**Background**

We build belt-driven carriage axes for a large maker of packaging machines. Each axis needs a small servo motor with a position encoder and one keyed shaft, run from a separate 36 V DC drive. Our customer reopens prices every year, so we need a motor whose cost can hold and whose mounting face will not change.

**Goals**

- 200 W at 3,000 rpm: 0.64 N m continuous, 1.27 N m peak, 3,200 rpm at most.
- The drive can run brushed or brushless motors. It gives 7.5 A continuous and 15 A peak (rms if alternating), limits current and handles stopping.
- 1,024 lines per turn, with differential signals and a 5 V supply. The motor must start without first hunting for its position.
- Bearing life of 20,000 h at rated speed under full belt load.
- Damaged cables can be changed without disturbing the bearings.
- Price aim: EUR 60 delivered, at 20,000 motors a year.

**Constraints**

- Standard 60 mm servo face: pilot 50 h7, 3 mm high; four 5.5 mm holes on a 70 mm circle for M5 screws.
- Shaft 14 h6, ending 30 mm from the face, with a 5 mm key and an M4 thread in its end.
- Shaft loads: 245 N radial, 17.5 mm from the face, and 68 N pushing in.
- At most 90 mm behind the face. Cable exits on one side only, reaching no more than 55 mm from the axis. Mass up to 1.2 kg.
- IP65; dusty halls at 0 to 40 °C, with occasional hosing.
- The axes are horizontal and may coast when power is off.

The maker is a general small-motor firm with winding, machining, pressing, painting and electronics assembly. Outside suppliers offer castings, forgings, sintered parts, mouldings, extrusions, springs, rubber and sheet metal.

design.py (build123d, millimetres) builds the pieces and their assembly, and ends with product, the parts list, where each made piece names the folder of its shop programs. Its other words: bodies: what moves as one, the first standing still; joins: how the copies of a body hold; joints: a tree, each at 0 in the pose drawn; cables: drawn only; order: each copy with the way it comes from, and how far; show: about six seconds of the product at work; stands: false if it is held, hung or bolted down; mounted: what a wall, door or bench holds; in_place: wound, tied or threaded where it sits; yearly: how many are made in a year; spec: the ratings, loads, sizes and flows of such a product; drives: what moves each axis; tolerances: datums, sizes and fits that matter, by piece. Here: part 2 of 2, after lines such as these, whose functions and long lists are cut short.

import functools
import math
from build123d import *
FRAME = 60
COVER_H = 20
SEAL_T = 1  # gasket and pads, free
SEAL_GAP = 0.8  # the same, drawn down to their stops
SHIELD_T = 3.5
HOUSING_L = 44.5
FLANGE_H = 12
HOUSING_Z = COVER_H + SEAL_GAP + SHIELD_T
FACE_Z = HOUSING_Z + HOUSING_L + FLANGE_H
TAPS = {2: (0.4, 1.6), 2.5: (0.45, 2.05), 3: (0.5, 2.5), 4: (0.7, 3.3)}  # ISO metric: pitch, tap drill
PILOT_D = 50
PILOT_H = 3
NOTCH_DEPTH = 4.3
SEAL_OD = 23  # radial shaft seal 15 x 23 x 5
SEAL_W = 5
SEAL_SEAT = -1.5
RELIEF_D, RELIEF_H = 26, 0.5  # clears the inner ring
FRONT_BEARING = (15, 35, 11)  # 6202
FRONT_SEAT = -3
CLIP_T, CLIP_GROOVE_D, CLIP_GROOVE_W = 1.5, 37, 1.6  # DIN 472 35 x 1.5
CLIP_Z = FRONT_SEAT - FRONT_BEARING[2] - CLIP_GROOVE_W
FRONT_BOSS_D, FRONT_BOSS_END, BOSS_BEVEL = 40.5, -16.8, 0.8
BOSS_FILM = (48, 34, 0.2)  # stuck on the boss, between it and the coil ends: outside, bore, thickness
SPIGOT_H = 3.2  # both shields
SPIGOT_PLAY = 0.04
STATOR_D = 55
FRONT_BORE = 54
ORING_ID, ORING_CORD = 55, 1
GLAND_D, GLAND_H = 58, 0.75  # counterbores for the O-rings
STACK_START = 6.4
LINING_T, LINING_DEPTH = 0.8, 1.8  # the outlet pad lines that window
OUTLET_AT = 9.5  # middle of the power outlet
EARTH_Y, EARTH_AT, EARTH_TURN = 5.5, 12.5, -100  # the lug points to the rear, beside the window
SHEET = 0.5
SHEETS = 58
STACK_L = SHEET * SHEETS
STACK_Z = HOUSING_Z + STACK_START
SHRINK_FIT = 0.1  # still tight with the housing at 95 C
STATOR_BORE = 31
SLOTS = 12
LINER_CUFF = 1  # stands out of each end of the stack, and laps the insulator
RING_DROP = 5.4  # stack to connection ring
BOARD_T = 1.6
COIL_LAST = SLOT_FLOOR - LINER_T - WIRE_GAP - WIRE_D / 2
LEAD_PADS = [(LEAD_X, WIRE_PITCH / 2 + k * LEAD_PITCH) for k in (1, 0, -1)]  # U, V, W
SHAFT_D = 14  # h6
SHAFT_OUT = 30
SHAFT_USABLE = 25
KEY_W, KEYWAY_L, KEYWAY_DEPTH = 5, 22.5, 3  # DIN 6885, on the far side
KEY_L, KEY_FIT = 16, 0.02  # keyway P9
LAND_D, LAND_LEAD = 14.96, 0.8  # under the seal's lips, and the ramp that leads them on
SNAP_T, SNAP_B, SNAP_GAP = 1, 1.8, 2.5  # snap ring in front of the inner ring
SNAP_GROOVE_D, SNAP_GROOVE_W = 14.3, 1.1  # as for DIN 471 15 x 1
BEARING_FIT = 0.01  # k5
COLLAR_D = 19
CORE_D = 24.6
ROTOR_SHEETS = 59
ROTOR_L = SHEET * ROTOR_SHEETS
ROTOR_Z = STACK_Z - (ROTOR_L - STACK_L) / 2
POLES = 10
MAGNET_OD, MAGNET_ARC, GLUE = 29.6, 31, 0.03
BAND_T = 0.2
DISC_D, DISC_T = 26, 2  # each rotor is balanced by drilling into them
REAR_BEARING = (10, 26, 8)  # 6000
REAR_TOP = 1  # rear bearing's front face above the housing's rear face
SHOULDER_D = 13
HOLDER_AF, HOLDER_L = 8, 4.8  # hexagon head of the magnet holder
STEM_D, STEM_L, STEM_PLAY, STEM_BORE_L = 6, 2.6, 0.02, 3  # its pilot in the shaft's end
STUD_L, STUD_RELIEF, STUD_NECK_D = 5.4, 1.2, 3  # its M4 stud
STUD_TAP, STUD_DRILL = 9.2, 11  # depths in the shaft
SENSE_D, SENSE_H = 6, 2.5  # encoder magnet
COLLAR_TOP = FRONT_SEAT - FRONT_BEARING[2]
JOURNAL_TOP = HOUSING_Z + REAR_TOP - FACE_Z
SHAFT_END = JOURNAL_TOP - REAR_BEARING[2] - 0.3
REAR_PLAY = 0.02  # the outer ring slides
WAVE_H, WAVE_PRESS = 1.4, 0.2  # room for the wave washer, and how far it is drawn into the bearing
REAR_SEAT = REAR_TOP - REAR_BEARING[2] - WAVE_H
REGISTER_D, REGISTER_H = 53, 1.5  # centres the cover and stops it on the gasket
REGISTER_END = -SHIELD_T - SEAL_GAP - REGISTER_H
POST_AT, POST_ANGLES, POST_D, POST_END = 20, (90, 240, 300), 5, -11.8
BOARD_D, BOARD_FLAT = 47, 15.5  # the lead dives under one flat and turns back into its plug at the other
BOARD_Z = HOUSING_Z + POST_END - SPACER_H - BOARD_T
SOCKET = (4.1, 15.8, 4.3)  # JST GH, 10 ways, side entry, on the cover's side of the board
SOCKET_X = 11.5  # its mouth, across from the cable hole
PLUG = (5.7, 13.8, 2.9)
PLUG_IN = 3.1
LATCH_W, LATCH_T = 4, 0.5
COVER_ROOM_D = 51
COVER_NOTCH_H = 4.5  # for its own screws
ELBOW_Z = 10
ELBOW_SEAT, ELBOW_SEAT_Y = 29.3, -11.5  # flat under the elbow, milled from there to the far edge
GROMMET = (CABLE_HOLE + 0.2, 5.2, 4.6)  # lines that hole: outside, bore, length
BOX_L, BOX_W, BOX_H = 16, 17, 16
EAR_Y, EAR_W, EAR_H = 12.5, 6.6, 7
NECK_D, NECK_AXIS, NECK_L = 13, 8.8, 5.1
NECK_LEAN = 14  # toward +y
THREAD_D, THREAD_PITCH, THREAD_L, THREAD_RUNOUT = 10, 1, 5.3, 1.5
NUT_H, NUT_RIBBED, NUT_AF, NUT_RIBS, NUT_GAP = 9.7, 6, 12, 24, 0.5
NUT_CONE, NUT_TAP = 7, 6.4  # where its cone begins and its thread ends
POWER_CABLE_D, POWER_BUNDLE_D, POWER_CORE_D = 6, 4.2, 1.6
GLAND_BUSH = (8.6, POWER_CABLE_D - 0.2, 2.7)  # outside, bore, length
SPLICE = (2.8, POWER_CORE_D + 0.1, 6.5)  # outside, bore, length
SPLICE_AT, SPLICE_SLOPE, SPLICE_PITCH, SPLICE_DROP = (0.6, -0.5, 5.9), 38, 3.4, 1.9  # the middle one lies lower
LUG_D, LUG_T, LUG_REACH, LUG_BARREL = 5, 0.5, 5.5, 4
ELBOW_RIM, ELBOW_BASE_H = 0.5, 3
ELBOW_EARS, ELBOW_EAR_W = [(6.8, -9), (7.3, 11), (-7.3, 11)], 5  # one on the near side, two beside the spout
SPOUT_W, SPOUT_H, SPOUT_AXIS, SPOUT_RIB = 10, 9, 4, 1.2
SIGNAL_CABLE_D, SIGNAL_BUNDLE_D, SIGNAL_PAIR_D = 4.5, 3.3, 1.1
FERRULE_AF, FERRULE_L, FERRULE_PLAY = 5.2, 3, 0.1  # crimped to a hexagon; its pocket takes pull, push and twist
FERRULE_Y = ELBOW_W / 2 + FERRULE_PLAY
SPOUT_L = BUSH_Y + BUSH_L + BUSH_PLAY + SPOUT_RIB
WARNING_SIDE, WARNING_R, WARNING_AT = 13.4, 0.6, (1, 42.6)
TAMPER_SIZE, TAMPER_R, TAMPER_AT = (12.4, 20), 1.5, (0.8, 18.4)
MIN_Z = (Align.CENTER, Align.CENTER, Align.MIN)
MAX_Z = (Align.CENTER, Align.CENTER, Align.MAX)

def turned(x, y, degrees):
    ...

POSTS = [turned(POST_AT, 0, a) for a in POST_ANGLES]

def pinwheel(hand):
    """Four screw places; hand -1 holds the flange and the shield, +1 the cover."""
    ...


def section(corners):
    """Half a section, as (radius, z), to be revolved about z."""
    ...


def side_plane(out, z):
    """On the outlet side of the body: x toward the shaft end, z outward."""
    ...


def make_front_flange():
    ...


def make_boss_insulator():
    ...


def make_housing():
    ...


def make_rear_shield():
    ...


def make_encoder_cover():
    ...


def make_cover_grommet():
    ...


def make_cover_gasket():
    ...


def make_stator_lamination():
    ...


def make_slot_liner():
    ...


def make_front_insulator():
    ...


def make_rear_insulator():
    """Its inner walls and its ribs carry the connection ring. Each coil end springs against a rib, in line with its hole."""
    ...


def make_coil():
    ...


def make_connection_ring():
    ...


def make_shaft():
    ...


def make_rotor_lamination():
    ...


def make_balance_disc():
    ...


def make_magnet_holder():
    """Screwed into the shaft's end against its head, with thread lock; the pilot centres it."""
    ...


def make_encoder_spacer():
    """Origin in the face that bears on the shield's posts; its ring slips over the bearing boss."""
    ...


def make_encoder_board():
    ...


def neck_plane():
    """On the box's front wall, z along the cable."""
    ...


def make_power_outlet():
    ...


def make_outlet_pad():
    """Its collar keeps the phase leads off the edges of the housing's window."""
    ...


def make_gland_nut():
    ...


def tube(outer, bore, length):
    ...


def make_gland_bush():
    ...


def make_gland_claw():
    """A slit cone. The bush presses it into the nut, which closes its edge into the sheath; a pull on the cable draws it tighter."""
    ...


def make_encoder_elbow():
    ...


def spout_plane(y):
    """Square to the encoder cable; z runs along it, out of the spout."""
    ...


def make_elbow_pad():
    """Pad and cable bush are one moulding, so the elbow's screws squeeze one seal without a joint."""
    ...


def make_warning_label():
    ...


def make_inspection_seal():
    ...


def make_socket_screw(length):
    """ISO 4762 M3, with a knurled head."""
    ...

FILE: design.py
def make_pan_screw(d, length):
    """ISO 7045."""
    high = {2: 1.6, 2.5: 2.1}[d]
    with BuildPart() as screw:
        revolve(section([(0, -length), (0.38 * d, -length), (d / 2, 0.12 * d - length), (d / 2, 0), (d, 0), (d, high, 0.7 * high), (0, high)]), Axis.Z)
        with Locations((0, 0, high)), PolarLocations(0, 2, 0, 180):
            Box(1.05 * d, 0.25 * d, 0.6 * high, align=MAX_Z, mode=Mode.SUBTRACT)
    return screw.part


def ring_split(bearing):
    return bearing[0] + 0.32 * (bearing[1] - bearing[0])


def ball_radius(bearing):
    return 0.14 * (bearing[1] - bearing[0])


def make_inner_ring(bearing):
    with BuildPart() as ring:
        add(tube(ring_split(bearing), bearing[0], bearing[2]))
        with Locations((0, 0, bearing[2] / 2)):
            Torus(sum(bearing[:2]) / 4, ball_radius(bearing) + 0.02, mode=Mode.SUBTRACT)
        chamfer(ring.edges().filter_by(GeomType.CIRCLE).sort_by(SortBy.RADIUS)[:2], 0.3)
    return ring.part


def make_outer_ring(bearing):
    """The balls, their cage and both seals are drawn as part of it"""
    inner, outer, width = ring_split(bearing) / 2 + 0.05, bearing[1] / 2, bearing[2]
    rim = outer - 0.16 * (bearing[1] - bearing[0])
    with BuildPart() as ring:
        revolve(section([(inner, 0.3), (rim, 0.3), (rim, 0), (outer, 0, 0.3), (outer, width, 0.3), (rim, width), (rim, width - 0.3), (inner, width - 0.3)]), Axis.Z)
        with Locations((0, 0, width / 2)):
            Torus(sum(bearing[:2]) / 4, ball_radius(bearing))
    return ring.part


def make_shaft_seal():
    """Type AS: the spring side lies on z = 0; the dust lip and a moulded groove face outward."""
    r, rim, w = LAND_D / 2, SEAL_OD / 2, SEAL_W
    with BuildPart() as seal:
        revolve(section([(rim - 0.3, 0), (rim, 0.4), (rim, w - 0.6), (rim - 0.5, w), (rim - 1.1, w), (rim - 1.3, w - 0.3), (r + 1.9, w - 0.3), (r + 1.7, w), (r + 1.3, w), (r + 1.1, w - 0.3),
                         (r + 0.7, w - 0.3), (r + 0.5, w - 0.2), (r, w - 0.4), (r, w - 0.7), (r + 0.8, w - 1.6), (r, 1.5), (r + 0.8, 0.5), (r + 1.5, 0.7), (r + 1.3, 1.4), (r + 1.6, w - 1.4),
                         (rim - 1.1, w - 1.4), (rim - 1.1, 0)]), Axis.Z)
    return seal.part


def make_oring():
    with BuildPart() as ring:
        Torus((ORING_ID + ORING_CORD) / 2, ORING_CORD / 2)
    return ring.part


def make_circlip():
    """DIN 472 35 x 1.5, sprung into its groove."""
    outer, lug, back, hole, gap = CLIP_GROOVE_D / 2, 5.4, 3.4, 2.5, 6.8
    reach, across = outer - lug + hole, gap / 2 + hole
    turn = math.asin(across / reach)
    with BuildPart() as ring:
        with BuildSketch() as flat:
            Circle(outer + back)
            with Locations((0, -0.2 * back)):
                Circle(outer - 0.8 * back, mode=Mode.SUBTRACT)
            with Locations(Rot(0, 0, math.degrees(turn))), Locations((-gap / 4, -outer)):
                Rectangle(2 * hole + gap / 2, 2 * lug)
            mirror(about=Plane.YZ)
            Circle(outer, mode=Mode.INTERSECT)
            Rectangle(gap, 2 * outer, align=(Align.CENTER, Align.MAX), mode=Mode.SUBTRACT)
            fillet(flat.vertices(), 0.2 * back)
            with Locations(*[(side * across, -reach * math.cos(turn)) for side in (-1, 1)]):
                Circle(hole / 2, mode=Mode.SUBTRACT)
        extrude(amount=CLIP_T)
    return ring.part


def make_snap_ring():
    """Flat wire without lugs, so that it passes the flange's throat."""
    with BuildPart() as ring:
        add(tube(SNAP_GROOVE_D + 2 * SNAP_B, SNAP_GROOVE_D, SNAP_T))
        Box(SNAP_GROOVE_D, SNAP_GAP, SNAP_T, align=(Align.MIN, Align.CENTER, Align.MIN), mode=Mode.SUBTRACT)
    return ring.part


def make_wave_washer():
    """25.6 x 21.4 x 0.3 with three waves: 2.5 high when free, 40 N at its working height."""
    wave, turns = (WAVE_H + WAVE_PRESS - 0.3) / 2, [math.radians(10 * k) for k in range(36)]
    edges = [Edge.make_spline([(d / 2 * math.cos(a), d / 2 * math.sin(a), wave + wave * math.cos(3 * a)) for a in turns], periodic=True) for d in (21.4, 25.6)]
    with BuildPart() as washer:
        extrude(Face.make_surface_from_curves(*edges), amount=0.3, dir=(0, 0, 1))
    return washer.part


def make_key():
    """DIN 6885 A."""
    with BuildPart() as key:
        with BuildSketch():
            SlotOverall(KEY_L, KEY_W)
        extrude(amount=KEY_W)
        chamfer(key.faces().sort_by(Axis.Z)[0].edges() + key.faces().sort_by(Axis.Z)[-1].edges(), 0.3)
    return key.part


def make_rotor_magnet():
    inner, outer = CORE_D / 2 + GLUE, MAGNET_OD / 2
    with BuildPart() as magnet:
        revolve(Rot(0, 0, -MAGNET_ARC / 2) * section([(inner, 0), (outer, 0), (outer, ROTOR_L), (inner, ROTOR_L)]), Axis.Z, MAGNET_ARC)
    return magnet.part


def make_magnet_band():
    return tube(MAGNET_OD + 2 * BAND_T, MAGNET_OD + 0.04, ROTOR_L)


def make_encoder_magnet():
    with BuildPart() as magnet:
        Cylinder(SENSE_D / 2, SENSE_H, align=MIN_Z)
        chamfer(magnet.edges().filter_by(GeomType.CIRCLE), 0.15)
    return magnet.part


def make_encoder_socket():
    """Origin under the middle of its mouth, which faces -x; the slot in its roof keys the plug."""
    with BuildPart() as socket:
        Box(*SOCKET, align=(Align.MIN, Align.CENTER, Align.MIN))
        with Locations((0, 0, 0.5)):
            Box(PLUG_IN, PLUG[1] + 0.1, PLUG[2] + 0.1, align=(Align.MIN, Align.CENTER, Align.MIN), mode=Mode.SUBTRACT)
            Box(PLUG_IN, LATCH_W + 0.2, SOCKET[2], align=(Align.MIN, Align.CENTER, Align.MIN), mode=Mode.SUBTRACT)
    return socket.part


def make_encoder_plug():
    """Origin as the socket's. The thumb latch rocks on a rib."""
    with BuildPart() as plug:
        with Locations((PLUG_IN, 0, 0.55)):
            Box(*PLUG, align=(Align.MAX, Align.CENTER, Align.MIN))
        with Locations((0, 0, SOCKET[2])):
            Box(0.6, LATCH_W, SOCKET[2] - PLUG[2], align=MAX_Z)
            Box(2 * (PLUG[0] - PLUG_IN), LATCH_W, LATCH_T, align=MAX_Z)
    return plug.part


def make_earth_lug():
    """Ring terminal whose barrel stands up at right angles. The locking teeth that bite through the paint are left off"""
    with BuildPart() as lug:
        with BuildSketch():
            Circle(LUG_D / 2)
            with Locations((0, -LUG_REACH / 2)):
                SlotCenterToCenter(LUG_REACH, 2.8, rotation=90)
            Circle(1.35, mode=Mode.SUBTRACT)
        extrude(amount=LUG_T)
        with Locations((0, -LUG_REACH, LUG_T)):
            Cylinder(1.35, LUG_BARREL - LUG_T, align=MIN_Z)
            Cylinder(POWER_CORE_D / 2 + 0.05, LUG_BARREL, align=MIN_Z, mode=Mode.SUBTRACT)
    return lug.part


# Both cables run on to plugs at the drive; here each sheath ends at the mouth of its outlet
GLAND_TOP = NECK_L + NUT_GAP + NUT_H
POWER_SHEATH_L = GLAND_TOP - 2
SIGNAL_SHEATH_L = SPOUT_L - FERRULE_Y


def make_power_sheath():
    return tube(POWER_CABLE_D, POWER_BUNDLE_D, POWER_SHEATH_L)


def make_phase_splice():
    return tube(*SPLICE)


def make_cable_ferrule():
    with BuildPart() as ferrule:
        with BuildSketch():
            RegularPolygon(FERRULE_AF / 2, 6, major_radius=False)
            Circle(SIGNAL_CABLE_D / 2 - 0.1, mode=Mode.SUBTRACT)
        extrude(amount=FERRULE_L)
    return ferrule.part


def make_encoder_sheath():
    return tube(SIGNAL_CABLE_D, SIGNAL_BUNDLE_D, SIGNAL_SHEATH_L)


# ================================================================ places

def at(z, turn=0):
    return Location((0, 0, z), (0, 0, turn))


FLIP = Rot(180, 0, 0)
OUTLET_Z = HOUSING_Z + OUTLET_AT
OUTLET = side_plane(FRAME / 2, OUTLET_Z).location
GLAND = OUTLET * neck_plane().location
ELBOW = side_plane(ELBOW_SEAT, ELBOW_Z).location
SPOUT = ELBOW * spout_plane(FERRULE_Y).location
EARTH = side_plane(FRAME / 2, HOUSING_Z + EARTH_AT).location * Location((0, EARTH_Y), EARTH_TURN)
SPLICES = [OUTLET * Pos(*SPLICE_AT) * Rot(0, -90 - SPLICE_SLOPE, 0) * Pos(-SPLICE_DROP * (side == 0), side * SPLICE_PITCH, -SPLICE[2] / 2) for side in (1, 0, -1)]
LABEL_SIDE = Plane.XZ.offset(FRAME / 2).location
CLAW_AT = NECK_L + NUT_GAP + NUT_CONE
HOLDER_Z = FACE_Z + SHAFT_END - HOLDER_L
RING_Z = STACK_Z - RING_DROP - BOARD_T
REAR_BEARING_Z = HOUSING_Z + REAR_TOP - REAR_BEARING[2]
SOCKET_AT = Location((SOCKET_X, 0, BOARD_Z), (0, 180, 0))

if __name__ == "__main__":
    stator_lamination, rotor_lamination, liner, coil = make_stator_lamination(), make_rotor_lamination(), make_slot_liner(), make_coil()
    magnet, disc, oring, splice = make_rotor_magnet(), make_balance_disc(), make_oring(), make_phase_splice()
    flange_screw, shield_screw, cover_screw = make_socket_screw(12), make_socket_screw(8), make_socket_screw(25)
    long_screw, short_screw = make_pan_screw(2, 10), make_pan_screw(2, 6)
    assembly = Compound(children=[
        at(HOUSING_Z) * make_housing(),  # Housing-1
        at(FACE_Z) * make_front_flange(),  # Front flange-1
        at(FACE_Z + FRONT_BOSS_END - BOSS_FILM[2]) * make_boss_insulator(),  # Boss insulator-1
        at(HOUSING_Z) * make_rear_shield(),  # Rear shield-1
        at(0) * make_encoder_cover(),  # Encoder cover-1
        at(COVER_H - (SEAL_T - SEAL_GAP) / 2) * make_cover_gasket(),  # Cover gasket-1
        *[at(z) * oring for z in (HOUSING_Z + HOUSING_L - GLAND_H / 2, HOUSING_Z + GLAND_H / 2)],  # Housing O-ring
        *[Pos(x, y, FACE_Z - NOTCH_DEPTH) * flange_screw for x, y in pinwheel(-1)],  # Flange screw
        *[Pos(x, y, HOUSING_Z - SHIELD_T) * FLIP * shield_screw for x, y in pinwheel(-1)],  # Shield screw
        *[Pos(x, y, COVER_NOTCH_H) * FLIP * cover_screw for x, y in pinwheel(1)],  # Cover screw
        *[at(STACK_Z + k * SHEET) * stator_lamination for k in range(SHEETS)],  # Stator lamination
        *[at(STACK_Z - LINER_CUFF, k * 360 / SLOTS) * liner for k in range(SLOTS)],  # Slot liner
        at(STACK_Z + STACK_L) * make_front_insulator(),  # Front insulator-1
        at(STACK_Z) * FLIP * make_rear_insulator(),  # Rear insulator-1
        *[at(STACK_Z, k * 360 / SLOTS) * coil for k in range(SLOTS)],  # Stator coil
        at(RING_Z) * make_connection_ring(),  # Connection ring-1
        at(FACE_Z) * make_shaft(),  # Shaft-1
        Plane((0, SHAFT_D / 2 - KEYWAY_DEPTH, FACE_Z + SHAFT_OUT - KEYWAY_L + KEY_L / 2), x_dir=(0, 0, 1), z_dir=(0, 1, 0)).location * make_key(),  # Key-1
        *[at(ROTOR_Z + k * SHEET) * rotor_lamination for k in range(ROTOR_SHEETS)],  # Rotor lamination
        *[at(z) * disc for z in (ROTOR_Z + ROTOR_L, ROTOR_Z - DISC_T)],  # Balance disc
        *[at(ROTOR_Z, k * 360 / POLES) * magnet for k in range(POLES)],  # Rotor magnet
        at(ROTOR_Z) * make_magnet_band(),  # Magnet band-1
        at(FACE_Z + COLLAR_TOP) * make_inner_ring(FRONT_BEARING),  # Front bearing inner ring-1
        at(FACE_Z + COLLAR_TOP) * make_outer_ring(FRONT_BEARING),  # Front bearing outer ring-1
        at(FACE_Z + CLIP_Z + 0.05) * make_circlip(),  # Bearing circlip-1
        at(FACE_Z + FRONT_SEAT + 0.05) * make_snap_ring(),  # Shaft snap ring-1
        at(REAR_BEARING_Z) * make_inner_ring(REAR_BEARING),  # Rear bearing inner ring-1
        at(REAR_BEARING_Z) * make_outer_ring(REAR_BEARING),  # Rear bearing outer ring-1
        at(HOUSING_Z + REAR_SEAT) * make_wave_washer(),  # Wave washer-1
        at(FACE_Z + SEAL_SEAT) * make_shaft_seal(),  # Shaft seal-1
        at(HOLDER_Z) * make_magnet_holder(),  # Magnet holder-1
        at(HOLDER_Z) * make_encoder_magnet(),  # Encoder magnet-1
        at(HOUSING_Z + POST_END) * make_encoder_spacer(),  # Encoder spacer-1
        at(BOARD_Z) * make_encoder_board(),  # Encoder board-1
        *[Pos(x, y, BOARD_Z) * FLIP * long_screw for x, y in POSTS],  # Board screw
        SOCKET_AT * make_encoder_socket(),  # Encoder socket-1
        SOCKET_AT * make_encoder_plug(),  # Encoder plug-1
        EARTH * make_earth_lug(),  # Earth lug-1
        EARTH * Pos(0, 0, LUG_T) * make_pan_screw(2.5, 3),  # Earth screw-1
        *[place * splice for place in SPLICES],  # Phase splice
        OUTLET * make_outlet_pad(),  # Outlet pad-1
        OUTLET * make_power_outlet(),  # Power outlet-1
        *[OUTLET * Pos(0, side * EAR_Y, EAR_H) * long_screw for side in (1, -1)],  # Outlet screw
        GLAND * at(GLAND_TOP - POWER_SHEATH_L) * make_power_sheath(),  # Power cable sheath-1
        GLAND * at((NECK_L + THREAD_L + CLAW_AT - GLAND_BUSH[2]) / 2) * make_gland_bush(),  # Gland bush-1
        GLAND * at(CLAW_AT) * make_gland_claw(),  # Gland claw-1
        GLAND * at(NECK_L + NUT_GAP) * make_gland_nut(),  # Gland nut-1
        ELBOW * at(-GROMMET[2]) * make_cover_grommet(),  # Cover grommet-1
        ELBOW * make_elbow_pad(),  # Elbow pad-1
        ELBOW * make_encoder_elbow(),  # Encoder elbow-1
        *[ELBOW * Pos(x, y, ELBOW_BASE_H) * short_screw for x, y in ELBOW_EARS],  # Elbow screw
        SPOUT * make_encoder_sheath(),  # Encoder cable sheath-1
        SPOUT * make_cable_ferrule(),  # Cable ferrule-1
        LABEL_SIDE * Pos(*WARNING_AT) * make_warning_label(),  # Warning label-1
        LABEL_SIDE * Pos(*TAMPER_AT) * make_inspection_seal(),  # Inspection seal-1
    ])


# ================================================================ product

def copies(name, count):
    return [f"{name}-{k + 1}" for k in range(count)]


def made(folder, material, finish, **more):
    return {"folder": folder, "material": material, "finish": finish, **more}


def bought(name, material, finish, grams, **more):
    return {"bought": name, "material": material, "finish": finish, "grams": grams, **more}


def put(names, way, travel):
    return {"put": [names] if isinstance(names, str) else names, "from": list(way), "travel": travel}


def on(place, x, y, z):
    return list((place * Pos(x, y, z)).position)


def through_gland(degrees):
    """A core's way down the sheath, at that angle round the cable."""
    x, y = turned(1.2, 0, degrees)
    return [(on(GLAND, x, y, z), INTO_NECK) for z in (GLAND_TOP, GLAND_TOP - POWER_SHEATH_L)]


def cable(d, colour, way):
    return {"d": d, "finish": f"{colour} plastic", "through": [["stator", point, list(heading)] for point, heading in way]}


def through_splice(k):
    place = SPLICES[k]
    return [(on(place, 0, 0, z), place.z_axis.direction) for z in (0, SPLICE[2])]


def phase_lead(k, colour):
    """A core from the gland to its splice, and the stator's own lead from there through the window and between the ends of a coil to its pad."""
    abreast, low = LEAD_PADS[1][1] + (1 - k) * 1.75, RING_Z + BOARD_T + POWER_CORE_D / 2
    return cable(POWER_CORE_D, colour, [*through_gland(-90 * (k + 1)), *through_splice(k), ([LINING_DEPTH - FRAME / 2, abreast - 0.2 * k, low + 2.9], (0.93, 0.1 * k, -0.37)),
                                        ([-COIL_LAST, abreast, low + 0.5], (0.97, 0, -0.25)), ([*LEAD_PADS[k], low], (1, 0.2 * (1 - k), 0))])


def earth_lead():
    """It lies outermost, and swings over the splices into the barrel of the lug."""
    return cable(POWER_CORE_D, "green", [*through_gland(0), (on(OUTLET, 5, -0.3, 10.3), (-0.15, 0.25, -0.95)), (on(OUTLET, 0.5, 3.2, 10), (0.35, 0.7, -0.62)),
                                         *[(on(EARTH, 0, -LUG_REACH, z), INWARD) for z in (LUG_BARREL, LUG_T + 1)]])


def signal_pair(k, colour):
    """From the spout through the grommet, under the board and round the socket into two ways of the plug; that loop lets the cover lift off.
    A twisted pair is drawn as one strand"""
    dx, dz = turned(1, 0, (180, 108, 252, 36, 324)[k])
    x, y, z = dx - ELBOW_SEAT - SPOUT_AXIS, dx - 0.8, ELBOW_Z + dz
    ways, bend = 2.5 * (2 - k), (3 + k) * SIGNAL_PAIR_D
    back, level, turn = SOCKET_X - PLUG_IN + PLUG[0], BOARD_Z - 0.55 - PLUG[2] / 2, SOCKET[1] / 2 + 0.4
    way = [([x, SPOUT_L, z], NEAR), ([x, FERRULE_Y - 1, z], NEAR), ([0.5 - ELBOW_SEAT, y, z], INWARD), ([GROMMET[2] - ELBOW_SEAT, y, z], INWARD),
           ([-BOARD_FLAT, 2 + 1.5 * k, level + 0.4 + dz], (0.75, 0.6, -0.28)), ([0, turn + bend, level], INWARD), ([back, turn + bend, level], INWARD),
           ([back + bend, turn, level], NEAR), *[([back + bend, ways + bend, level], NEAR)] * (k > 0), ([back, ways, level], OUTWARD)]
    return cable(SIGNAL_PAIR_D, colour, way)


UP, DOWN, INWARD, OUTWARD = (0, 0, 1), (0, 0, -1), (1, 0, 0), (-1, 0, 0)  # the last two on the outlets' side
NEAR, FAR = (0, -1, 0), (0, 1, 0)
ALONG_NECK, INTO_NECK = ((0, *turned(0, way, -NECK_LEAN)) for way in (1, -1))
STATOR_STACK, ROTOR_STACK = copies("Stator lamination", SHEETS), copies("Rotor lamination", ROTOR_SHEETS)
COILS, MAGNETS, LINERS = copies("Stator coil", SLOTS), copies("Rotor magnet", POLES), copies("Slot liner", SLOTS)
FRONT_RINGS, REAR_RINGS = ([f"{end} bearing {ring} ring-1" for ring in ("inner", "outer")] for end in ("Front", "Rear"))
GLAND_THREAD, STUD_THREAD = {"d": THREAD_D, "pitch": THREAD_PITCH}, {"d": 4, "pitch": TAPS[4][0]}
RATED_RPM, TOP_RPM = 3000, 3200

product = {
    "name": "Brushless DC servo motor with magnetic encoder, 36 V 200 W, 60 mm flange",
    "yearly": 20000,
    "pieces": {
        "Housing": made("housing", "aluminium 6063-T6", "#2b2d30 paint"),
        "Front flange": made("front_flange", "aluminium A380", "#252628 paint"),  # its mounting face and pilot stay bare
        "Boss insulator": made("boss_insulator", "PET", "#bfe3e0 plastic", flexible=True),
        "Rear shield": made("rear_shield", "aluminium A380", "#252628 paint"),
        "Encoder cover": made("encoder_cover", "aluminium A380", "#252628 paint"),
        "Cover gasket": made("cover_gasket", "silicone", "#c81e32 rubber"),
        "Cover grommet": made("cover_grommet", "rubber EPDM", "black rubber"),
        "Stator lamination": made("stator_lamination", "electrical steel M400-50A", "steel"),
        "Slot liner": made("slot_liner", "PET", "#bfe3e0 plastic", flexible=True),
        "Front insulator": made("front_insulator", "PA6-GF30", "black plastic"),
        "Rear insulator": made("rear_insulator", "PA6-GF30", "black plastic"),
        "Stator coil": made("stator_coil", "copper", "copper", flexible=True),
        "Connection ring": made("connection_ring", "FR4", "green plastic"),
        "Shaft": made("shaft", "steel C45", "bright steel",
                      threads=[{"male": False, **STUD_THREAD, "from": [0, 0, SHAFT_END + STEM_BORE_L], "to": [0, 0, SHAFT_END + STUD_TAP]}]),
        "Rotor lamination": made("rotor_lamination", "electrical steel M400-50A", "steel"),
        "Balance disc": made("balance_disc", "brass C360", "brass"),
        "Magnet holder": made("magnet_holder", "brass C360", "brass",
                              threads=[{"male": True, **STUD_THREAD, "from": [0, 0, HOLDER_L + STEM_L + STUD_RELIEF], "to": [0, 0, HOLDER_L + STEM_L + STUD_L]}]),
        "Encoder spacer": made("encoder_spacer", "PA6-GF30", "black plastic"),
        "Encoder board": made("encoder_board", "FR4", "green plastic"),
        "Power outlet": made("power_outlet", "PA6-GF30", "#232325 plastic",
                             threads=[{"male": True, **GLAND_THREAD, "from": on(neck_plane().location, 0, 0, NECK_L + THREAD_RUNOUT), "to": on(neck_plane().location, 0, 0, NECK_L + THREAD_L)}]),
        "Gland nut": made("gland_nut", "PA6-GF30", "#232325 plastic", threads=[{"male": False, **GLAND_THREAD, "from": [0, 0, THREAD_RUNOUT], "to": [0, 0, NUT_TAP]}]),
        "Gland bush": made("gland_bush", "rubber EPDM", "black rubber"),
        "Gland claw": made("gland_claw", "PA6", "#232325 plastic"),
        "Outlet pad": made("outlet_pad", "rubber EPDM", "black rubber"),
        "Encoder elbow": made("encoder_elbow", "PA6-GF30", "#232325 plastic"),
        "Elbow pad": made("elbow_pad", "rubber EPDM", "black rubber"),
        "Warning label": made("warning_label", "PET", "#e3d640 plastic", flexible=True),
        "Inspection seal": made("inspection_seal", "PET", "#b5d3ec plastic", flexible=True),
        "Rotor magnet": bought("NdFeB N45SH arc magnet 29.6 x 24.7 x 29.5, 31 degrees, nickel plated, north and south outward in turn", "neodymium", "nickel", 4.0),
        "Magnet band": bought("glass fibre banding tape 0.2 x 29.5, epoxy impregnated", "glass fibre", "#2e2a24 plastic", 0.95),
        "Encoder magnet": bought("NdFeB N35H disc magnet 6 x 2.5, magnetised across its diameter", "neodymium", "nickel", 0.5),
        # Both bearings are the sealed kind, greased for life.
        "Front bearing inner ring": {"bought": "BEARING 6202"},
        "Front bearing outer ring": {"bought": "BEARING 6202"},
        "Rear bearing inner ring": {"bought": "BEARING 6000"},
        "Rear bearing outer ring": {"bought": "BEARING 6000"},
        "Bearing circlip": bought("bore circlip DIN 472 35 x 1.5, groove 37 x 1.6", "spring steel", "blackened spring steel", 3.3),
        "Shaft snap ring": bought("shaft snap ring without lugs 15 x 1, groove 14.3 x 1.1", "spring steel", "blackened spring steel", 0.7),
        "Wave washer": bought("wave spring washer for bearing 6000, 25.6 x 21.4 x 0.3, 40 N", "spring steel", "bright steel", 0.4, flexible=True),
        "Shaft seal": bought("rotary shaft seal 15 x 23 x 5, type AS, NBR", "rubber NBR", "black rubber", 2.4),
        "Housing O-ring": {"bought": "ORING 55x1"},
        "Key": bought("parallel key DIN6885 A 5 x 5 x 16, steel C45", "steel C45", "bright steel", 2.9),
        # All screws but the earth screw take thread lock. M3: 0.8 N m; M2.5: 0.3 N m; M2: 0.15 N m; magnet holder: 0.5 N m; gland nut, dry: 0.4 N m.
        "Flange screw": {"bought": "ISO4762 M3x12", "finish": "blackened steel"},
        "Shield screw": {"bought": "ISO4762 M3x8", "finish": "blackened steel"},
        "Cover screw": {"bought": "ISO4762 M3x25", "finish": "zinc steel"},
        "Board screw": {"bought": "ISO7045 M2x10"},
        "Outlet screw": {"bought": "ISO7045 M2x10"},
        "Elbow screw": {"bought": "ISO7045 M2x6"},
        "Earth screw": {"bought": "ISO7045 M2.5x3"},
        "Earth lug": bought("locking ring terminal 1 mm2, M2.5, right-angled, tinned", "copper", "tin", 0.2),
        "Phase splice": bought("crimp splice 0.75 mm2, 6.5 long, 20 A, in heat-shrink sleeve", "copper", "black plastic", 0.2),
        "Encoder socket": bought("JST GH socket SM10B-GHS-TB, 10 ways, 1 A", "PA6-GF30", "#efe9d8 plastic", 0.3),  # a reflow grade of nylon
        "Encoder plug": bought("JST GH plug GHR-10V-S with crimp contacts, 1 A", "PBT-GF30", "#efe9d8 plastic", 0.3),
        "Cable ferrule": bought("hexagon crimp ferrule for 4.5 mm cable, 3 long, tinned brass", "brass C260", "tin", 0.2),
        "Power cable sheath": bought("motor cable 4 x 0.75 mm2, 6 mm, PUR sheath", "TPU", "black rubber", 0.3),
        "Encoder cable sheath": bought("encoder cable 5 x 2 x 0.08 mm2, screened, 4.5 mm, PUR sheath", "TPU", "black rubber", 0.1),
    },
    "bodies": {
        "stator": ["Housing-1"],
        "rotor": ["Shaft-1", "Key-1", *ROTOR_STACK, *copies("Balance disc", 2), *MAGNETS, "Magnet band-1", FRONT_RINGS[0], REAR_RINGS[0], "Shaft snap ring-1", "Magnet holder-1", "Encoder magnet-1"],
    },
    "joins": [
        *[[a, b, "weld"] for a, b in zip(STATOR_STACK, STATOR_STACK[1:])],  # three laser seams down the stack
        *[[sheet, "Housing-1", "press"] for sheet in STATOR_STACK],  # shrunk in, with the housing at 170 C
        *[[coil, "Connection ring-1", "solder"] for coil in COILS],
        *[[sheet, "Shaft-1", "press"] for sheet in ROTOR_STACK + copies("Balance disc", 2)],
        *[[magnet, "Magnet band-1", "glue"] for magnet in MAGNETS],  # each is also glued to the core, in a 0.03 gap
        [FRONT_RINGS[0], "Shaft-1", "press"], [REAR_RINGS[0], "Shaft-1", "press"],
        ["Key-1", "Shaft-1", "press"], ["Encoder magnet-1", "Magnet holder-1", "glue"],
        ["Bearing circlip-1", "Front flange-1", "snap"], ["Shaft snap ring-1", "Shaft-1", "snap"], ["Shaft seal-1", "Front flange-1", "press"],  # drawn at their fitted sizes
        ["Boss insulator-1", "Front flange-1", "glue"],
        ["Encoder socket-1", "Encoder board-1", "solder"],
        ["Encoder plug-1", "Encoder socket-1", "press"],  # held by its contacts and its thumb latch, whose hook isn't drawn
        ["Power cable sheath-1", "Gland bush-1", "press"], ["Gland claw-1", "Power cable sheath-1", "clamp"],
        ["Encoder cable sheath-1", "Elbow pad-1", "press"], ["Cable ferrule-1", "Encoder cable sheath-1", "crimp"],
        ["Cover grommet-1", "Encoder cover-1", "press"], ["Warning label-1", "Housing-1", "glue"],
        ["Inspection seal-1", "Housing-1", "glue"],  # it also sticks to the shield and the cover
    ],
    "joints": [{"name": "shaft", "type": "hinge", "on": "stator", "moves": "rotor", "at": [0, 0, FACE_Z], "axis": [0, 0, 1]}],
    "drives": [{"joint": "shaft", "by": [STATOR_STACK[SHEETS // 2], "Magnet band-1"], "rated": 0.64, "peak": 1.27, "speed": TOP_RPM * 6, "brake": False}],
    # Supply and signals come from a separate drive, which also limits the current and carries the stop circuit.
    #   36 V, three phases, 7.5 A rated and 15 A peak: cores U, V, W -> splices in the power outlet -> connection ring -> twelve coils in star.
    #   Earth: fourth core -> lug and screw on the housing.
    #   5 V, 0.2 A: red pair -> plug -> resettable fuse -> encoder board (MT6701 angle chip, AM26C31 line driver).
    #   A, B, index and absolute angle, RS-422: four pairs from the same plug; the screen is earthed at the drive. No brake, fan or thermistor.
    "cables": [
        *[phase_lead(k, colour) for k, colour in enumerate(("red", "white", "black"))],
        earth_lead(),
        *[signal_pair(k, colour) for k, colour in enumerate(("blue", "yellow", "orange", "red", "grey"))],
    ],
    "order": [
        {"group": "wound stator", "steps": [
            {"put": STATOR_STACK[:1]},
            *[put(sheet, UP, 5) for sheet in STATOR_STACK[1:]],
            put(LINERS, UP, 32), put("Front insulator-1", UP, 5), put("Rear insulator-1", DOWN, 5),
            {"put": COILS, "in_place": "wound"},
            # The ring brings its three short leads. Once it is soldered, the stator is tested, dipped in varnish and baked.
            put("Connection ring-1", DOWN, 5)]},
        {"group": "rotor", "steps": [
            {"put": ["Shaft-1"]},
            *[put(sheet, DOWN, 50) for sheet in ["Balance disc-1", *reversed(ROTOR_STACK), "Balance disc-2"]],
            *[put(magnet, (*turned(1, 0, k * 360 / POLES), 0), 5) for k, magnet in enumerate(MAGNETS)],
            {"put": ["Magnet band-1"], "in_place": "wound"},
            put(REAR_RINGS, DOWN, 15)]},
        {"group": "front end", "steps": [{"put": ["Front flange-1"]}, put(FRONT_RINGS, DOWN, 16), put("Bearing circlip-1", DOWN, 5), put("Boss insulator-1", DOWN, 3),
                                         put("@rotor", DOWN, 50), put("Shaft snap ring-1", UP, 34)]},
        {"group": "rear end", "steps": [{"put": ["Rear shield-1"]}, put("Wave washer-1", UP, 13), put("Housing O-ring-2", UP, 5)]},
        {"group": "magnet", "steps": [{"put": ["Magnet holder-1"]}, put("Encoder magnet-1", DOWN, 4)]},
        {"group": "board", "steps": [{"put": ["Encoder board-1"]}, put("Encoder socket-1", DOWN, 5)]},
        {"group": "encoder lead", "steps": [{"put": ["Elbow pad-1"]}, put("Encoder cable sheath-1", FAR, 10), put("Cable ferrule-1", NEAR, 4)]},
        {"group": "power lead", "steps": [{"put": ["Power cable sheath-1"]}, put("Gland claw-1", INTO_NECK, 12), put("Gland bush-1", INTO_NECK, 10), put("Power outlet-1", INTO_NECK, 10),
                                          put("Gland nut-1", ALONG_NECK, 11)]},
        # The contacts go into the plug once the encoder cable has been led through pad and cover.
        {"group": "cover", "steps": [{"put": ["Encoder cover-1"]}, put("Cover grommet-1", OUTWARD, 6), put("@encoder lead", OUTWARD, 3), put("Encoder elbow-1", OUTWARD, 9),
                                     put(copies("Elbow screw", len(ELBOW_EARS)), OUTWARD, 7)]},
        {"put": ["Housing-1"]},
        put("@wound stator", DOWN, 42),  # its leads are then drawn out through the window
        put("Housing O-ring-1", UP, 3), put("@front end", UP, 60), put(copies("Flange screw", 4), UP, 18),
        put("@rear end", DOWN, 16), put(copies("Shield screw", 4), DOWN, 18),
        put("Shaft seal-1", UP, 32),
        put("@magnet", DOWN, 9), put("Encoder spacer-1", DOWN, 6), put("@board", DOWN, 5), put(copies("Board screw", 3), DOWN, 11),

        # With the rotor held by direct current, the encoder's zero is written through the pads on the open back of the board.
        # The outlet is slid back along its cable while the cores are spliced and the lug is screwed on; the gland nut is tightened last.
        put("Outlet pad-1", OUTWARD, 6), put("Earth lug-1", OUTWARD, 3), put("Earth screw-1", OUTWARD, 6), put(copies("Phase splice", 3), OUTWARD, 8),
        put("@power lead", OUTWARD, 10), put(copies("Outlet screw", 2), OUTWARD, 11),
        put("Cover gasket-1", DOWN, 20), put("Encoder plug-1", (1, 0, 0), 10), put("@cover", DOWN, 20), put(copies("Cover screw", 4), DOWN, 26),
        put("Key-1", FAR, 5), put(["Warning label-1", "Inspection seal-1"], NEAR, 3),
    ],
    "show": [{"move": {"shaft": 180}, "seconds": 1.2}, {"move": {"shaft": 90}, "seconds": 0.8}, {"move": {"shaft": 1440}, "seconds": 2.5, "steady": True}, {"move": {"shaft": 1080}, "seconds": 1.5}],
    "tolerances": {
        "Housing": {"general": "ISO 2768-mK", "datums": [[FRAME / 2 - 0.5, 0, 0], [STATOR_D / 2, 0, STACK_START + STACK_L / 2]],
                    "features": [{"at": [STATOR_D / 2, 0, STACK_START + STACK_L / 2], "size": "JS7", "ra": 1.6},
                                 {"at": [FRONT_BORE / 2, 0, HOUSING_L - SPIGOT_H], "size": "H7", "position": 0.02, "ra": 1.6},
                                 {"at": [FRAME / 2 - 0.5, 0, HOUSING_L], "place": 0.05}, {"at": [(STATOR_D + FRONT_BORE) / 4, 0, STACK_START + STACK_L], "place": 0.05}]},
        "Front flange": {"general": "ISO 2768-mK", "datums": [[FRAME / 2 - 1, 0, -FLANGE_H], [(FRONT_BORE - SPIGOT_PLAY) / 2, 0, -FLANGE_H - SPIGOT_H / 2]],
                         "features": [{"at": [(FRONT_BORE - SPIGOT_PLAY) / 2, 0, -FLANGE_H - SPIGOT_H / 2], "size": "h7", "ra": 1.6},
                                      {"at": [PILOT_D / 2, 0, PILOT_H / 2], "size": "h7", "position": 0.04, "ra": 1.6},
                                      {"at": [FRONT_BEARING[1] / 2, 0, FRONT_SEAT - 2], "size": "H7", "position": 0.02, "ra": 0.8},
                                      {"at": [SEAL_OD / 2, 0, SEAL_SEAT + 2], "size": "H8", "position": 0.05, "ra": 1.6},
                                      {"at": [RELIEF_D / 2 + 2, 0, FRONT_SEAT], "place": 0.05}, {"at": [CLIP_GROOVE_D / 2 - 0.5, 0, CLIP_Z], "place": 0.04},
                                      {"at": [SEAL_OD / 2 - 0.7, 0, SEAL_SEAT], "place": 0.1}]},
        "Rear shield": {"general": "ISO 2768-mK", "datums": [[FRAME / 2 - 1, 0, 0], [(STATOR_D - SPIGOT_PLAY) / 2, 0, SPIGOT_H / 2]],
                        "features": [{"at": [(STATOR_D - SPIGOT_PLAY) / 2, 0, SPIGOT_H / 2], "size": "h7", "ra": 1.6},
                                     {"at": [(REAR_BEARING[1] + REAR_PLAY) / 2, 0, REAR_TOP - 4], "size": "JS7", "position": 0.02, "ra": 0.8},
                                     {"at": [REGISTER_D / 2 - SPIGOT_PLAY, 0, REGISTER_END + 1], "size": "h8"},
                                     {"at": [REAR_BEARING[1] / 2 - 1, 0, REAR_SEAT], "place": 0.05}, {"at": [POST_D / 2 - 0.6, POST_AT, POST_END], "place": 0.1}]},
        "Encoder cover": {"general": "ISO 2768-mK", "datums": [[(REGISTER_D + COVER_ROOM_D) / 4, 0, COVER_H - REGISTER_H], [REGISTER_D / 2, 0, COVER_H - 1]],
                          "features": [{"at": [REGISTER_D / 2, 0, COVER_H - 1], "size": "H8"}, {"at": [FRAME / 2 - 1.5, 0, COVER_H], "place": 0.03}]},
        "Stator lamination": {"features": [{"at": [(STATOR_D + SHRINK_FIT) / 2, 0, SHEET / 2], "size": "js8"}, {"at": [STATOR_BORE / 2, 0, SHEET / 2], "size": "H9", "position": 0.05}]},
        "Shaft": {"general": "ISO 2768-mK", "datums": [[COLLAR_D / 2 - 1, 0, COLLAR_TOP], [(FRONT_BEARING[0] + BEARING_FIT) / 2, 0, FRONT_SEAT - 2]],
                  "features": [{"at": [SHAFT_D / 2, 0, SHAFT_OUT / 2], "size": "h6", "position": 0.02, "ra": 0.8},
                               {"at": [LAND_D / 2, 0, SEAL_SEAT + 2], "size": "h8", "ra": 0.4},
                               *[{"at": [(bearing[0] + BEARING_FIT) / 2, 0, top - 2], "size": "h5", "ra": 0.4} for bearing, top in ((FRONT_BEARING, FRONT_SEAT), (REAR_BEARING, JOURNAL_TOP))],
                               {"at": [STEM_D / 2, 0, SHAFT_END + STEM_BORE_L / 2], "size": "H8", "position": 0.05},
                               {"at": [SNAP_GROOVE_D / 2 + 0.15, 0, FRONT_SEAT + SNAP_GROOVE_W], "place": 0.04},
                               {"at": [SHOULDER_D / 2 - 0.5, 0, JOURNAL_TOP], "place": 0.08}, {"at": [STEM_D / 2 + 1, 0, SHAFT_END], "place": 0.1}]},
        "Magnet holder": {"general": "ISO 2768-fH", "datums": [[STEM_D / 2 + 0.6, 0, HOLDER_L], [(STEM_D - STEM_PLAY) / 2, 0, HOLDER_L + 1]],
                          "features": [{"at": [(STEM_D - STEM_PLAY) / 2, 0, HOLDER_L + 1], "size": "h8"}, {"at": [SENSE_D / 2 + GLUE, 0, SENSE_H / 2], "size": "H9", "position": 0.05}]},
    },
    "stands": False,
    "mounted": ["Front flange-1"],
    "spec": {
        "size": [FRAME + BOX_H, FRAME, FACE_Z + SHAFT_OUT],
        "grams": 1000,
        "volts": 36, "watts": 200, "ip": 65, "rpm": RATED_RPM,
        "mates": [["Front flange-1", "PCD 70"]],
        "loads": [{"on": "Shaft-1", "newtons": 245, "way": [1, 0, 0], "at": [0, 0, FACE_Z + SHAFT_OUT - SHAFT_USABLE / 2]},
                  {"on": "Shaft-1", "newtons": 68, "way": [0, 0, -1], "at": [0, 0, FACE_Z + SHAFT_OUT]},
                  {"joint": "shaft", "newton_metres": 1.27}],
    },
}
